We need a bare frame for a 150 mm racing quadcopter, the kind flown through video goggles. It sells through hobby dealers to club racers and first-time builders, who add their own motors, electronics and battery. Expect 3,000 a year. It's at the cheap end, so cost matters a lot, and these things crash every weekend.

The 150 mm is motor to motor across the diagonal. It has to take 3 inch props (76.2 mm), clear of each other and of the frame, on 11xx to 14xx motors: M2 screws, opposite ones 9 to 12 mm apart, up to 3.3 N of thrust each. Controller boards have M3 holes on 30.5 x 30.5. The camera is a 32 mm square board with M2 holes on 28 x 28, though some patterns run from 24 to 29, and it should look up by 15 to 25 degrees. The video transmitter has an SMA socket with a 1/4-36 thread. The battery weighs up to 80 g, goes on with a 20 mm strap, and must stay on through a stop at 50 times gravity. I want 210 g of equipment and battery on board and the whole craft at 250 g or less. If something has to give there, tell me by how much. A board shoved against the frame's broad faces mustn't short out, because burnt boards cost our dealers more goodwill than anything else. The built frame goes in a 160 x 125 x 50 mm box, and the owner should reach the electronics with one hand tool.

We assemble and pack here, and have a few printers, a laser cutter and a small mill. Outside we use moulders, turners, sheet metal shops, circuit board houses, composite cutters and fastener wholesalers.

# The design

## What the numbers ask for

- **Mass:** 250 g less 210 g leaves 40 g for the frame.
- **Flight load:** 3.3 N at each motor, square to the arm.
- **Crash load:** the battery pulls on its strap with 0.080 x 50 x 9.81 = 39 N.
- **Height:** a 32 mm camera leaning about 20° needs some 30 mm between floor and roof. The box allows 50 mm overall.

The frame drives nothing itself. It has to hold four rotor axes in place and carry the equipment and battery.

## Keeping 76 mm propellers off a 150 mm frame

Motors stand on the floor, so the propellers turn beside the electronics bay and must miss whatever holds up the roof. The angle of the diagonal settles this.

| Choice | Option | At the brief's limits | Result |
|---|---|---|---|
| Rotor layout | 45°, 106 mm both ways | Propellers overlap the front standoffs by 0.8 mm; with 10 mm pads it is 126 mm long | Out |
| | 30°, 75 mm fore and aft | Propellers overlap by 1.2 mm | Out |
| | 38°, 118.2 x 92.3 mm | 16.1 mm between tips | Chosen |
| Arms | Four bolted on | Eight more screws, about 5 g, plus the laps | Out |
| | One piece with the floor | No joints; a broken arm costs the whole plate | Chosen |
| Sheet | Carbon-epoxy | About 58 g at the same thickness, stiffer, but conducts | Out |
| | Moulded glass-filled nylon, about 7 GPa | Needs 5.8 mm for equal stiffness; no mass saved, and a tool to pay for | Out |
| | Glass-epoxy, FR4 | About 66 g, insulates | Chosen |
| Camera mount | Screwed brackets | More pieces and at least four screws | Out |
| | Plate trapped by tabs | No screws of its own | Chosen |

The sheet is the hard choice. Carbon would save about 8 g at the same thickness, and miss the mass budget by about 1 g even with a 2 mm main plate, but a solder joint pressed against it can short. FR4 removes that fault and costs less. Any circuit board house can cut the two thin plates, but 4 mm is thicker than most of them stock, so a composite cutter makes the main plate. The extra mass is a miss, put to the client below.

## Arms that bend before they break

The main plate is 4 mm thick. Each arm is 11 mm wide at the neck and about 13.6 mm where it meets the body, 41 mm from the rotor axis. Thrust there gives 3.3 x 41 / (13.6 x 4² / 6) = 3.7 MPa, against 300 MPa for the laminate. The arm alone bends 0.05 mm.

Flight would allow a thinner plate, but crashes decide. By the same section at 2 mm, a knock of about 66 N on the pad would break the arm. Local stress lowers that; I estimate 47 N, still to be tested.

That is too little. Stopping the 250 g craft at 50 times gravity takes 0.250 x 50 x 9.81 = 123 N, which would break one such arm, or two sharing it at 61 N each. At 4 mm an arm should take 47 x (4 / 2)² = 188 N, for about 20 g more. That also covers the 135 N of a 276 g craft, with all 210 g aboard. Before release one arm must survive that stop in a test.

Each pad has a 4.5 mm middle hole and four slots that take screws 9 to 12 mm apart. One pair is 2.2 mm wide, the other 3 mm.

## A 35 mm bay, and a roof that holds the battery

The camera board stands 32 x cos 21° = 29.9 mm high. A 30 mm standoff leaves it no room, so I take the 35 mm stock length. With plates and screw heads the frame is 43.5 mm high.

Six standoffs carry the roof: two at each end and two behind the camera. The middle pair stands 5.8 mm from the nearest board holes, so two 5.7 mm screw heads clear by 0.1 mm. Float in the holes, 0.1 mm a screw, can close that: the pair must stand further off.

The top plate is 1.2 mm thick. In the crash case its weakest section lies beside the rear cross window, where about 20 mm of laminate remains. The moment there is about 570 N mm, so the stress is 570 / (20 x 1.2² / 6) = 120 MPa. An 0.8 mm plate would see 270 MPa, almost the laminate's strength.

## Holding the camera plate without screws of its own

The camera plate is 1 mm thick and leans 21°. Two tabs enter the floor at y = 44.7 mm and two enter the roof at y = 31.4 mm. Loose tabs would rattle, so short shoulders stand 0.4 mm higher than the standoffs and the roof springs over them. I estimate 130 N/mm for that spring. After 0.06 mm of bedding, the plate is nipped with 0.34 x 130 = 44 N. The worst tolerance sum, 0.26 mm, leaves about 10 N.

The nip also tips the plate until its tabs bear on opposite slot walls, which fixes the angle. The outer flanks centre it with 0.1 mm of play a side.

## Pieces and how they are made

| Piece | Count | Material | Process |
|---|---|---|---|
| Main plate, 4 mm | 1 | FR4 | Drilled and routed |
| Top plate, 1.2 mm | 1 | FR4 | Drilled and routed |
| Camera plate, 1 mm | 1 | FR4 | Routed |
| Standoff, 5 x 35 mm, M3 both ends | 6 | Aluminium 6061-T6, black anodised | Bought |
| ISO 7380 M3 x 10 | 6 | Blackened steel | Bought |
| ISO 7380 M3 x 6 | 6 | Blackened steel | Bought |

At 3,000 a year, routing needs no shaped tool. A laser would char the epoxy. A router leaves round inside corners, so each tab slot has a 2 mm relief across both ends to let a square tab seat. Routed sizes hold 0.1 mm either way.

## Wires, strap and antenna

Motor wires run along the arms, where a 3 mm hole takes a tie. The battery sits on the roof, its strap through two 25.2 x 3.5 mm slots. Its lead can use one of two 6.5 mm holes, and another at the tail takes the antenna socket.

## Assembly and service

1. Screw the six standoffs to the main plate with the M3 x 10 screws.
2. Stand the camera plate in the front slots and hold it by one edge.
3. Lower the top plate over its upper tabs.
4. Drive the M3 x 6 screws, which also pull down the nip.

All twelve screws take threadlocker and 0.5 N m. To reach the electronics, the owner removes the six roof screws with a 2 mm key. The camera plate then comes loose, and must be held again when the roof goes back on.

## Check against the brief

| Target | Verdict |
|---|---|
| 150 mm diagonal | Met: √(118.2² + 92.3²) = 150 mm |
| 3 inch propellers clear | Met: 16.1 mm between tips, 5.2 mm to a standoff, but only 1.5 mm to the camera plate's edge in plan |
| Motor pattern, 3.3 N thrust | Met: 9 to 12 mm; 3.7 of 300 MPa at the arm root |
| Boards | Met for the holes, 3.2 mm on 30.5 x 30.5; screw heads may touch |
| Camera | Met: patterns 24 to 29 mm, 21° up (15 to 25° asked) |
| SMA socket | Met: 6.5 mm hole for a 6.35 mm thread |
| Battery at 50 times gravity | To be tested; 120 of 300 MPa calculated for a pull off the roof. Nose-on, only strap friction holds it, so a grip pad must be added |
| 210 g aboard within 250 g | **Missed by about 26 g.** About 26.6 cm³ of FR4 at 1.85 g/cm³, 9 g of standoffs and 8 g of screws make 66 g, leaving 184 g. The client must choose: carry that, or fly at 276 g. In carbon sheet of the same thickness the frame would be about 58 g. The thick main plate that crashes call for accounts for about 20 g of the miss |
| No shorts on broad faces | Met on the laminate; screws and standoffs are still metal, and standoffs within a board's reach need sleeves |
| Box | Met: 138 x 112 x 43.5 mm in 160 x 125 x 50 mm |
| One tool | Met: 2 mm key |
| Weekend crashes | Not shown; an arm is estimated to break at a 188 N knock, and a stop at 50 times gravity can bring 135 N at 276 g. That is only a 1 m fall stopped in 20 mm: faster and repeated knocks must be worked out and tested |
| Low cost | Open until every piece is priced at 3,000 a year |

Weak spots still open:

- Only 0.75 mm of laminate separates a motor's middle hole from the wide slots, and an M2 head bears narrowly on those. They should narrow to 2.2 mm, which leaves 1.15 mm.
- Motor screws must pass 4 mm of plate, so those packed with a motor may be too short; longer ones must be packed or listed.
- The antenna hole has a 1 mm web to the tail edge; it must move inward.
- The nip's worst case assumes a camera plate of full thickness. I estimate that one 10% thin loses another 0.07 mm, which could leave only about 1 N, so its sheet must be measured.
- The front standoffs leave 21.8 mm between them, so a wide lens may see them; its view must be drawn before release.
- With a 14 g motor and propeller, the arm's first vibration is estimated near 280 Hz, against 100 Hz with a 2 mm plate. That is lower than in carbon, but nearer the propellers' own speed, so the plate needs a flight test.

design.py (build123d, millimetres) builds the pieces and their assembly, and ends with product, the parts list, where each made piece names the folder of its shop programs. Its other words: bodies: what moves as one, the first standing still; order: each copy with the way it comes from, and how far; carries: the load of its use; yearly: how many are made in a year; spec: the ratings, loads, sizes and flows of such a product; tools: tool points with their payload.

FILE: design.py
"""ZMR150 racing quadcopter frame, lying on its top plate. +y is the nose; in flight the main plate is the floor."""

from math import cos, radians, sin, tan

from build123d import *


LAMINATE = "FR4"
LAMINATE_FINISH = "#1b1a19 plastic"
ROUTED_TOL = 0.1  # either way, on a routed size
MAIN_T = 4  # crashes decide: one arm has to stand 123 N on its pad
TOP_T = 1.2
CAMERA_T = 1

# Rotor axes: the frame locates them, and is sold without motors, boards or wiring
MOTOR_DIAGONAL = 150
DIAGONAL_ANGLE = 38  # from the cross axis
MOTOR_X = MOTOR_DIAGONAL / 2 * cos(radians(DIAGONAL_ANGLE))
MOTOR_Y = MOTOR_DIAGONAL / 2 * sin(radians(DIAGONAL_ANGLE))

# Body outline; the top plate shares its length and its raked ends
BODY_L = 109.5
WAIST_W = 40.5
NOSE_W = 35
NOSE_RAKE = 10.5
NOSE_TIP_R = 10
NOSE_CORNER_R = 1.5
NOSE_CORNER_Y = BODY_L / 2 - NOSE_W / 2 * tan(radians(NOSE_RAKE))
WAIST_L = 52  # parallel part of the main plate's body
TOP_NOSE_W, TOP_WAIST_W, TOP_TAIL_W = 36.8, 40.8, 35.2  # the top plate's flanks are single arcs
TOP_NOSE_CORNER_R = 3

# Arms and motor pads: lengths run along the arm from the rotor axis
ARM_SWEEP = 20
ARM_TAPER = 2.3  # each flank
ARM_L = 48  # to its end inside the body
NECK_AT = 9.3
NECK_W = 11
NECK_R = 5
SHOULDER_AT = 5.2
SHOULDER_R = 2
PAD_W = 18.3
PAD_END = 9.1
PAD_CORNER_R = 10.1  # the pad's outer corners are clipped about the rotor axis
PAD_BLEND_R = 3
ROOT_OUTER_R = 6
ROOT_INNER_R = 11
ARM_HOLE_D = 3
ARM_HOLE_AT = 21

# Motor seat: 11xx to 14xx outrunners, opposite screws 9 to 12 mm apart
SHAFT_HOLE_D = 4.5
MOTOR_PITCH_MIN, MOTOR_PITCH_MAX = 9, 12
MOTOR_SLOT_W = 2.2  # M2
MOTOR_WIDE_SLOT_W = 3  # one pair, on the opposite hand left and right
MOTOR_SLOT_TURN = 45  # from the arm's axis

# Main plate openings
WINDOW_R = 2
WINDOWS = [(0, 25.5, 16.5), (17.25, 16.2, 13), (30.75, 14.4, 9.5)]  # y, width, length; mirrored fore and aft
TIE_SLOT_Y, TIE_SLOT_L, TIE_SLOT_W = 42, 11, 2
BOARD_PITCH = 30.5  # flight controller pattern, 30.5 x 30.5, M3
M3_CLEAR_D = 3.2

# Standoff stations
END_POST_X, END_POST_Y = 13.4, 49.2  # screw head and standoff bear on whole laminate, clear of the tab slot
MID_POST_X, MID_POST_Y = 17.3, 20.7
POSTS = [(side * x, y) for x, y in ((END_POST_X, END_POST_Y), (MID_POST_X, MID_POST_Y), (END_POST_X, -END_POST_Y)) for side in (-1, 1)]

# Standoff: a stock round spacer, M3 female at both ends
STANDOFF_D, STANDOFF_L = 5, 35
STANDOFF_CHAMFER = 0.2
THREAD_D, THREAD_PITCH = 3, 0.5
THREAD_L = 8
TAP_DRILL_D = THREAD_D - THREAD_PITCH
TAP_DRILL_L = 10
THREAD_LEAD_IN = 0.15
DRILL_POINT = 118
STANDOFF_G = 1.5

# Screws: ISO 7380 M3
HEAD_D, HEAD_H, HEAD_RIM, HEAD_TOP_D = 5.7, 1.65, 0.25, 2.6
HEAD_DOME_R = 2.6
SOCKET_AF, SOCKET_DEPTH = 2, 1.1
SCREW_TIP = 0.35
MAIN_SCREW_L = 10
TOP_SCREW_L = 6

# Tabs of the camera plate and their slots
TAB_X = 9.5
TAB_SLOT_L, TAB_SLOT_W = 10.2, 2
TAB_RELIEF_W, TAB_RELIEF_L = 2, 3.2  # across each end of a slot, so that a square tab seats; cut short of the screw heads
TAB_SLOT_Y = 44.7
TAB_H = 1.3  # above the shoulder
TAB_CORNER_R = 0.5  # lead-in
TAB_ROOT_R = 0.5
TAB_OUTER_X = TAB_X + TAB_SLOT_L / 2 - ROUTED_TOL  # the outer flanks are a slip fit, and centre the plate
TAB_INNER_X = TAB_X - TAB_SLOT_L / 2 + TAB_ROOT_R  # the inner flanks stand clear, with their roots inside the slots

# Heights: the frame rests on the heads of the top plate's screws
TOP_Z = HEAD_H
BAY_Z = TOP_Z + TOP_T
MAIN_Z = BAY_Z + STANDOFF_L

# Camera plate: alike both ways up. It bears only on the shoulders inside its tabs, midway between the standoffs, where the top plate is a leaf spring.
# The nip presses with about 45 N, and covers 0.09 on the shoulders, 0.05 on the standoffs, 0.08 of screw float, 0.04 on the slots and 0.06 of bedding.
CAMERA_TILT = 21  # the lens looks up by this angle in flight
CAMERA_W = 39
CAMERA_NIP = 0.4  # the shoulders stand this much higher than the standoffs; the top plate, drawn flat, springs out by it
CAMERA_H = (STANDOFF_L + CAMERA_NIP - CAMERA_T * sin(radians(CAMERA_TILT))) / cos(radians(CAMERA_TILT))  # over the shoulders
CAMERA_SHOULDER_X, CAMERA_SHOULDER_H = 2.2, 0.8  # inner end, and height above the rest of the edge, which touches neither plate
CAMERA_CORNER_R = 1
LENS_HOLE_D = 25.5
CAMERA_PITCH_MIN, CAMERA_PITCH_MAX = 24, 29  # takes a 32 mm board camera, M2 on 28 x 28
CAMERA_SLOT_W = 2.2
CAMERA_Z = MAIN_Z - (STANDOFF_L + CAMERA_NIP) / 2
# Squeezed between the plates it leans until its tabs bear on the main plate's slots in front and the top plate's behind
CAMERA_Y = TAB_SLOT_Y + TAB_SLOT_W / 2 - (CAMERA_H / 2 + TAB_H) * sin(radians(CAMERA_TILT)) - CAMERA_T / 2 * cos(radians(CAMERA_TILT))
CAMERA_SLOT_Y = CAMERA_Y - (CAMERA_Z - TOP_Z) * tan(radians(CAMERA_TILT)) - CAMERA_T / 2 / cos(radians(CAMERA_TILT)) + TAB_SLOT_W / 2

# Top plate openings
ANTENNA_D, ANTENNA_Y = 6.5, -50.3  # SMA bulkhead, 1/4-36; set in to leave the router a 1 mm web
LEAD_HOLE_D, LEAD_HOLE_X, LEAD_HOLE_Y = 6.5, 11.3, 10.8
STRAP_SLOT_X, STRAP_SLOT_Y, STRAP_SLOT_L, STRAP_SLOT_W = 16.2, -6.7, 25.2, 3.5
LONG_SLOT_X, LONG_SLOT_W = 10.7, 2.3
LONG_SLOTS = [(-32.4, 18.4), (22.3, 14)]  # y, length
CROSS_WINDOW_W, CROSS_WINDOW_L, CROSS_WINDOW_R, CROSS_WINDOW_Y = 13.5, 7, 1, 15.3
CROSS_WINDOW_YS = (CROSS_WINDOW_Y, -CROSS_WINDOW_Y)  # alike fore and aft
BONE_W, BONE_WAIST, BONE_POINT, BONE_R = 6.4, 4, 3, 1  # waisted openings on the centre line
BONE_L, END_BONE_Y = 24, 32
END_BONE_YS = (-END_BONE_Y, END_BONE_Y)  # alike fore and aft
MID_BONE_L = 17

# Ratings
FRAME_G = 66
PAYLOAD_G = 250 - FRAME_G  # equipment and battery, up to the 250 g class
BATTERY_G = 80  # three cells of 850 mAh, strapped to the top plate
ROTOR_THRUST_N = 3.3  # a 1306 motor with a 3 inch propeller, at most
CRASH_G = 50  # an estimate: a fall of 1 m, stopped in 20 mm
GRAVITY = 9.81

QUADRANTS = [(1, 1), (-1, 1), (-1, -1), (1, -1)]


def arm_place(side, end):
    """On the rotor axis, x outward along the arm."""
    return Location((side * MOTOR_X, end * MOTOR_Y), 90 - side * (90 - end * ARM_SWEEP))


def seat_place(side, end):
    """On the rotor axis, x along the two wide slots."""
    return arm_place(side, end) * Rot(Z=-side * MOTOR_SLOT_TURN)


def corners_near(sketch, x, y):
    """The vertex nearest to (x, y) in each quadrant."""
    return [sketch.vertices().sort_by_distance((side * x, end * y, 0))[0] for side, end in QUADRANTS]


def arm_sketch():
    slope = tan(radians(ARM_TAPER))
    root = (-ARM_L, NECK_W / 2 + (ARM_L - NECK_AT) * slope)
    neck = (-NECK_AT, NECK_W / 2)
    shoulder = (-SHOULDER_AT, PAD_W / 2)
    tip = (PAD_END, PAD_W / 2 - (SHOULDER_AT + PAD_END) * slope)
    with BuildSketch() as arm:
        flank = [tip, shoulder, neck, root]
        Polygon(*flank, *[(x, -y) for x, y in reversed(flank)], align=None)
        with BuildSketch(mode=Mode.SUBTRACT):
            Rectangle(PAD_END, 2 * PAD_W, align=(Align.MIN, Align.CENTER))
            Circle(PAD_CORNER_R, mode=Mode.SUBTRACT)
        fillet(arm.vertices().filter_by_position(Axis.X, 1, PAD_END + 1), PAD_BLEND_R)
        fillet(arm.vertices().filter_by(lambda v: abs(v.X + SHOULDER_AT) < 0.01), SHOULDER_R)
        fillet(arm.vertices().filter_by(lambda v: abs(v.X + NECK_AT) < 0.01), NECK_R)
    return arm.sketch


def motor_seat_sketch():
    middle, travel = (MOTOR_PITCH_MAX + MOTOR_PITCH_MIN) / 4, (MOTOR_PITCH_MAX - MOTOR_PITCH_MIN) / 2
    with BuildSketch() as seat:
        Circle(SHAFT_HOLE_D / 2)
        with PolarLocations(middle, 2):
            SlotCenterToCenter(travel, MOTOR_WIDE_SLOT_W)
        with PolarLocations(middle, 2, start_angle=90):
            SlotCenterToCenter(travel, MOTOR_SLOT_W)
    return seat.sketch


def tab_slot_sketch():
    between_reliefs = TAB_SLOT_L - TAB_RELIEF_W
    with BuildSketch() as slot:
        Rectangle(between_reliefs, TAB_SLOT_W)
        with GridLocations(between_reliefs, 0, 2, 1):
            SlotOverall(TAB_RELIEF_L, TAB_RELIEF_W, rotation=90)
    return slot.sketch


def bone_sketch(length):
    shoulder = length / 2 - BONE_POINT
    with BuildSketch() as bone:
        with BuildLine():
            ThreePointArc((BONE_W / 2, -shoulder), (BONE_WAIST / 2, 0), (BONE_W / 2, shoulder))
            Polyline((BONE_W / 2, shoulder), (0, length / 2), (-BONE_W / 2, shoulder))
            ThreePointArc((-BONE_W / 2, shoulder), (-BONE_WAIST / 2, 0), (-BONE_W / 2, -shoulder))
            Polyline((-BONE_W / 2, -shoulder), (0, -length / 2), (BONE_W / 2, -shoulder))
        make_face()
        fillet(bone.vertices(), BONE_R)
    return bone.sketch


def make_main_plate():
    arm, seat, tab_slot = arm_sketch(), motor_seat_sketch(), tab_slot_sketch()
    with BuildPart() as plate:
        with BuildSketch() as outline:
            flank = [(NOSE_W / 2, -NOSE_CORNER_Y), (WAIST_W / 2, -WAIST_L / 2), (WAIST_W / 2, WAIST_L / 2), (NOSE_W / 2, NOSE_CORNER_Y), (0, BODY_L / 2)]
            Polygon(*flank, *[(-x, -y) for x, y in flank], align=None)
            with Locations(*[arm_place(*q) for q in QUADRANTS]):
                add(arm)
            fillet(corners_near(outline, WAIST_W / 2, WAIST_L / 2), ROOT_INNER_R)
            fillet(corners_near(outline, NOSE_W / 2, TAB_SLOT_Y - ROOT_OUTER_R), ROOT_OUTER_R)
            fillet(corners_near(outline, NOSE_W / 2, NOSE_CORNER_Y), NOSE_CORNER_R)
            fillet(outline.vertices().filter_by_position(Axis.X, -1, 1), NOSE_TIP_R)
        extrude(amount=MAIN_T)
        with BuildSketch():
            for y, width, length in WINDOWS:
                with Locations(*{(0, y), (0, -y)}):
                    RectangleRounded(width, length, WINDOW_R)
            with GridLocations(0, 2 * TIE_SLOT_Y, 1, 2):
                SlotOverall(TIE_SLOT_L, TIE_SLOT_W, rotation=90)
            with GridLocations(2 * TAB_X, 2 * TAB_SLOT_Y, 2, 2):
                add(tab_slot)
            with Locations(*[seat_place(*q) for q in QUADRANTS]):
                add(seat)
        extrude(amount=MAIN_T, mode=Mode.SUBTRACT)
        for pitch_x, pitch_y in ((2 * END_POST_X, 2 * END_POST_Y), (2 * MID_POST_X, 2 * MID_POST_Y), (BOARD_PITCH, BOARD_PITCH)):
            with GridLocations(pitch_x, pitch_y, 2, 2):
                Hole(M3_CLEAR_D / 2)
        with Locations(*[arm_place(*q) * Pos(-ARM_HOLE_AT, 0) for q in QUADRANTS]):
            Hole(ARM_HOLE_D / 2)
    return plate.part


def make_top_plate():
    tab_slot, end_bone, mid_bone = tab_slot_sketch(), bone_sketch(BONE_L), bone_sketch(MID_BONE_L)
    nose = (TOP_NOSE_W / 2, BODY_L / 2 - TOP_NOSE_W / 2 * tan(radians(NOSE_RAKE)))
    tail = (TOP_TAIL_W / 2, TOP_TAIL_W / 2 * tan(radians(NOSE_RAKE)) - BODY_L / 2)
    with BuildPart() as plate:
        with BuildSketch() as outline:
            with BuildLine():
                Line((0, -BODY_L / 2), tail)
                ThreePointArc(tail, (TOP_WAIST_W / 2, 0), nose)
                Line(nose, (0, BODY_L / 2))
                mirror(about=Plane.YZ)
            make_face()
            fillet(outline.vertices().group_by(Axis.Y)[1], NOSE_CORNER_R)
            fillet(outline.vertices().group_by(Axis.Y)[-2], TOP_NOSE_CORNER_R)
            fillet(outline.vertices().filter_by_position(Axis.X, -1, 1), NOSE_TIP_R)
        extrude(amount=TOP_T)
        with BuildSketch():
            with Locations(*[(0, y) for y in END_BONE_YS]):
                add(end_bone)
            add(mid_bone)
            with Locations(*[(0, y) for y in CROSS_WINDOW_YS]):
                RectangleRounded(CROSS_WINDOW_W, CROSS_WINDOW_L, CROSS_WINDOW_R)
            for side in (-1, 1):
                with Locations((side * STRAP_SLOT_X, STRAP_SLOT_Y)):
                    SlotOverall(STRAP_SLOT_L, STRAP_SLOT_W, rotation=90)
                for y, length in LONG_SLOTS:
                    with Locations((side * LONG_SLOT_X, y)):
                        SlotOverall(length, LONG_SLOT_W, rotation=90)
                with Locations((side * TAB_X, CAMERA_SLOT_Y), (side * TAB_X, -TAB_SLOT_Y)):
                    add(tab_slot)
        extrude(amount=TOP_T, mode=Mode.SUBTRACT)
        with Locations(*POSTS):  # under the standoffs
            Hole(M3_CLEAR_D / 2)
        with Locations((-LEAD_HOLE_X, LEAD_HOLE_Y), (LEAD_HOLE_X, LEAD_HOLE_Y)):
            Hole(LEAD_HOLE_D / 2)
        with Locations((0, ANTENNA_Y)):
            Hole(ANTENNA_D / 2)
    return plate.part


def make_camera_plate():
    diagonal = 1 / cos(radians(45))
    shoulder = CAMERA_H / 2
    edge, tip = shoulder - CAMERA_SHOULDER_H, shoulder + TAB_H
    with BuildPart() as plate:
        with BuildSketch() as outline:
            Rectangle(CAMERA_W, 2 * edge)
            with GridLocations(TAB_INNER_X + CAMERA_SHOULDER_X, 0, 2, 1):
                Rectangle(TAB_INNER_X - CAMERA_SHOULDER_X, 2 * shoulder)
            with GridLocations(TAB_OUTER_X + TAB_INNER_X, 0, 2, 1):
                Rectangle(TAB_OUTER_X - TAB_INNER_X, 2 * tip)
            fillet(corners_near(outline, CAMERA_W / 2, edge), CAMERA_CORNER_R)
            for x in (TAB_INNER_X, TAB_OUTER_X):
                fillet(corners_near(outline, x, tip), TAB_CORNER_R)
            for root in ((CAMERA_SHOULDER_X, edge), (TAB_INNER_X, shoulder), (TAB_OUTER_X, edge)):
                fillet(corners_near(outline, *root), TAB_ROOT_R)
        extrude(amount=CAMERA_T)
        with BuildSketch():
            with PolarLocations(diagonal * (CAMERA_PITCH_MAX + CAMERA_PITCH_MIN) / 4, 4, start_angle=45):
                SlotCenterToCenter(diagonal * (CAMERA_PITCH_MAX - CAMERA_PITCH_MIN) / 2, CAMERA_SLOT_W)
        extrude(amount=CAMERA_T, mode=Mode.SUBTRACT)
        Hole(LENS_HOLE_D / 2)
    return plate.part


def make_standoff():
    point = TAP_DRILL_D / 2 / tan(radians(DRILL_POINT / 2))
    with BuildPart() as standoff:
        Cylinder(STANDOFF_D / 2, STANDOFF_L, align=(Align.CENTER, Align.CENTER, Align.MIN))
        chamfer(standoff.edges().filter_by(GeomType.CIRCLE), STANDOFF_CHAMFER)
        bore = [(0, 0), (THREAD_D / 2 + THREAD_LEAD_IN, 0), (THREAD_D / 2, THREAD_LEAD_IN), (THREAD_D / 2, THREAD_L),
                (TAP_DRILL_D / 2, THREAD_L), (TAP_DRILL_D / 2, TAP_DRILL_L), (0, TAP_DRILL_L + point)]
        with BuildSketch(Plane.XZ):
            Polygon(*bore, align=None)
            Polygon(*[(r, STANDOFF_L - z) for r, z in reversed(bore)], align=None)
        revolve(axis=Axis.Z, mode=Mode.SUBTRACT)
    return standoff.part


def button_screw(length):
    with BuildPart() as screw:
        with BuildSketch(Plane.XZ):
            with BuildLine():
                Polyline((HEAD_TOP_D / 2, HEAD_H), (0, HEAD_H), (0, -length), (THREAD_D / 2 - SCREW_TIP, -length), (THREAD_D / 2, SCREW_TIP - length),
                         (THREAD_D / 2, 0), (HEAD_D / 2, 0), (HEAD_D / 2, HEAD_RIM))
                RadiusArc((HEAD_D / 2, HEAD_RIM), (HEAD_TOP_D / 2, HEAD_H), -HEAD_DOME_R)
            make_face()
        revolve(axis=Axis.Z)
        with BuildSketch(Plane.XY.offset(HEAD_H)):
            RegularPolygon(SOCKET_AF / 2, 6, major_radius=False)
        extrude(amount=-SOCKET_DEPTH, mode=Mode.SUBTRACT)
    return screw.part


def make_main_plate_screw():
    return button_screw(MAIN_SCREW_L)


def make_top_plate_screw():
    return button_screw(TOP_SCREW_L)


if __name__ == "__main__":
    standoff, main_screw, top_screw = make_standoff(), make_main_plate_screw(), make_top_plate_screw()
    camera_place = Location((0, CAMERA_Y, CAMERA_Z), (90 - CAMERA_TILT, 0, 0)) * Pos(Z=-CAMERA_T / 2)
    assembly = Compound(children=[
        Location((0, 0, MAIN_Z)) * make_main_plate(),  # Main plate-1
        Location((0, 0, TOP_Z)) * make_top_plate(),  # Top plate-1
        camera_place * make_camera_plate(),  # Camera plate-1
        *[Location((x, y, BAY_Z)) * standoff for x, y in POSTS],  # Standoff
        *[Location((x, y, MAIN_Z + MAIN_T)) * main_screw for x, y in POSTS],  # Main plate screw
        *[Location((x, y, TOP_Z), (180, 0, 0)) * top_screw for x, y in POSTS],  # Top plate screw
    ])


def copies(name):
    return [f"{name}-{n + 1}" for n in range(len(POSTS))]


product = {
    "name": "ZMR150 racing quadcopter frame",
    "yearly": 3000,  # an estimate
    "pieces": {
        "Main plate": {"folder": "main_plate", "material": LAMINATE, "finish": LAMINATE_FINISH},
        "Top plate": {"folder": "top_plate", "material": LAMINATE, "finish": LAMINATE_FINISH},
        "Camera plate": {"folder": "camera_plate", "material": LAMINATE, "finish": LAMINATE_FINISH},
        "Standoff": {"bought": f"round spacer M{THREAD_D} x {STANDOFF_L}, {STANDOFF_D} mm across, female-female", "material": "aluminium 6061-T6",
                     "finish": "black anodised", "grams": STANDOFF_G,
                     "threads": [{"male": False, "d": THREAD_D, "pitch": THREAD_PITCH, "from": [0, 0, mouth], "to": [0, 0, end]}
                                 for mouth, end in ((0, THREAD_L), (STANDOFF_L, STANDOFF_L - THREAD_L))]},
        "Main plate screw": {"bought": f"ISO7380 M3x{MAIN_SCREW_L}", "finish": "blackened steel"},
        "Top plate screw": {"bought": f"ISO7380 M3x{TOP_SCREW_L}", "finish": "blackened steel"},
    },
    "bodies": {"frame": ["Main plate-1"]},
    # The frame is built on its main plate and turned over to drive each set of screws; the ways are given as it lies here.
    # One gripper holds the camera plate by a side edge until the other has laid the top plate over its tabs; the screws then draw the top plate down.
    # Each screw takes medium threadlocker against vibration and 0.5 N m; only the plain thread is listed
    "order": [
        {"put": ["Main plate-1"]},
        {"put": copies("Standoff"), "from": [0, 0, -1], "travel": 15},
        {"put": copies("Main plate screw"), "from": [0, 0, 1], "travel": 15},
        {"put": ["Camera plate-1"], "from": [0, -sin(radians(CAMERA_TILT)), -cos(radians(CAMERA_TILT))], "travel": 40},
        {"put": ["Top plate-1"], "from": [0, 0, -1], "travel": 50},
        {"put": copies("Top plate screw"), "from": [0, 0, -1], "travel": 15},
    ],
    "tools": [{"on": "Main plate-1", "at": [0, 0, MAIN_Z], "payload_kg": PAYLOAD_G / 1000}],
    "carries": [{"on": [copy], "newtons": round(grams * GRAVITY / 1000, 1)} for copy, grams in (("Main plate-1", PAYLOAD_G), ("Top plate-1", BATTERY_G))],
    "spec": {
        "grams": FRAME_G,
        "mates": [["Main plate-1", f"holes {BOARD_PITCH}"]],
        "loads": [
            *[{"on": "Main plate-1", "newtons": ROTOR_THRUST_N, "way": [0, 0, -1], "at": [side * MOTOR_X, end * MOTOR_Y, MAIN_Z]} for side, end in QUADRANTS],
            # The battery's pull on its strap in a crash, half beside each slot
            *[{"on": "Top plate-1", "newtons": round(BATTERY_G * CRASH_G * GRAVITY / 2000, 1), "way": [0, 0, -1],
               "at": [side * (STRAP_SLOT_X - STRAP_SLOT_W), STRAP_SLOT_Y, BAY_Z]} for side in (-1, 1)],
        ],
    },
}
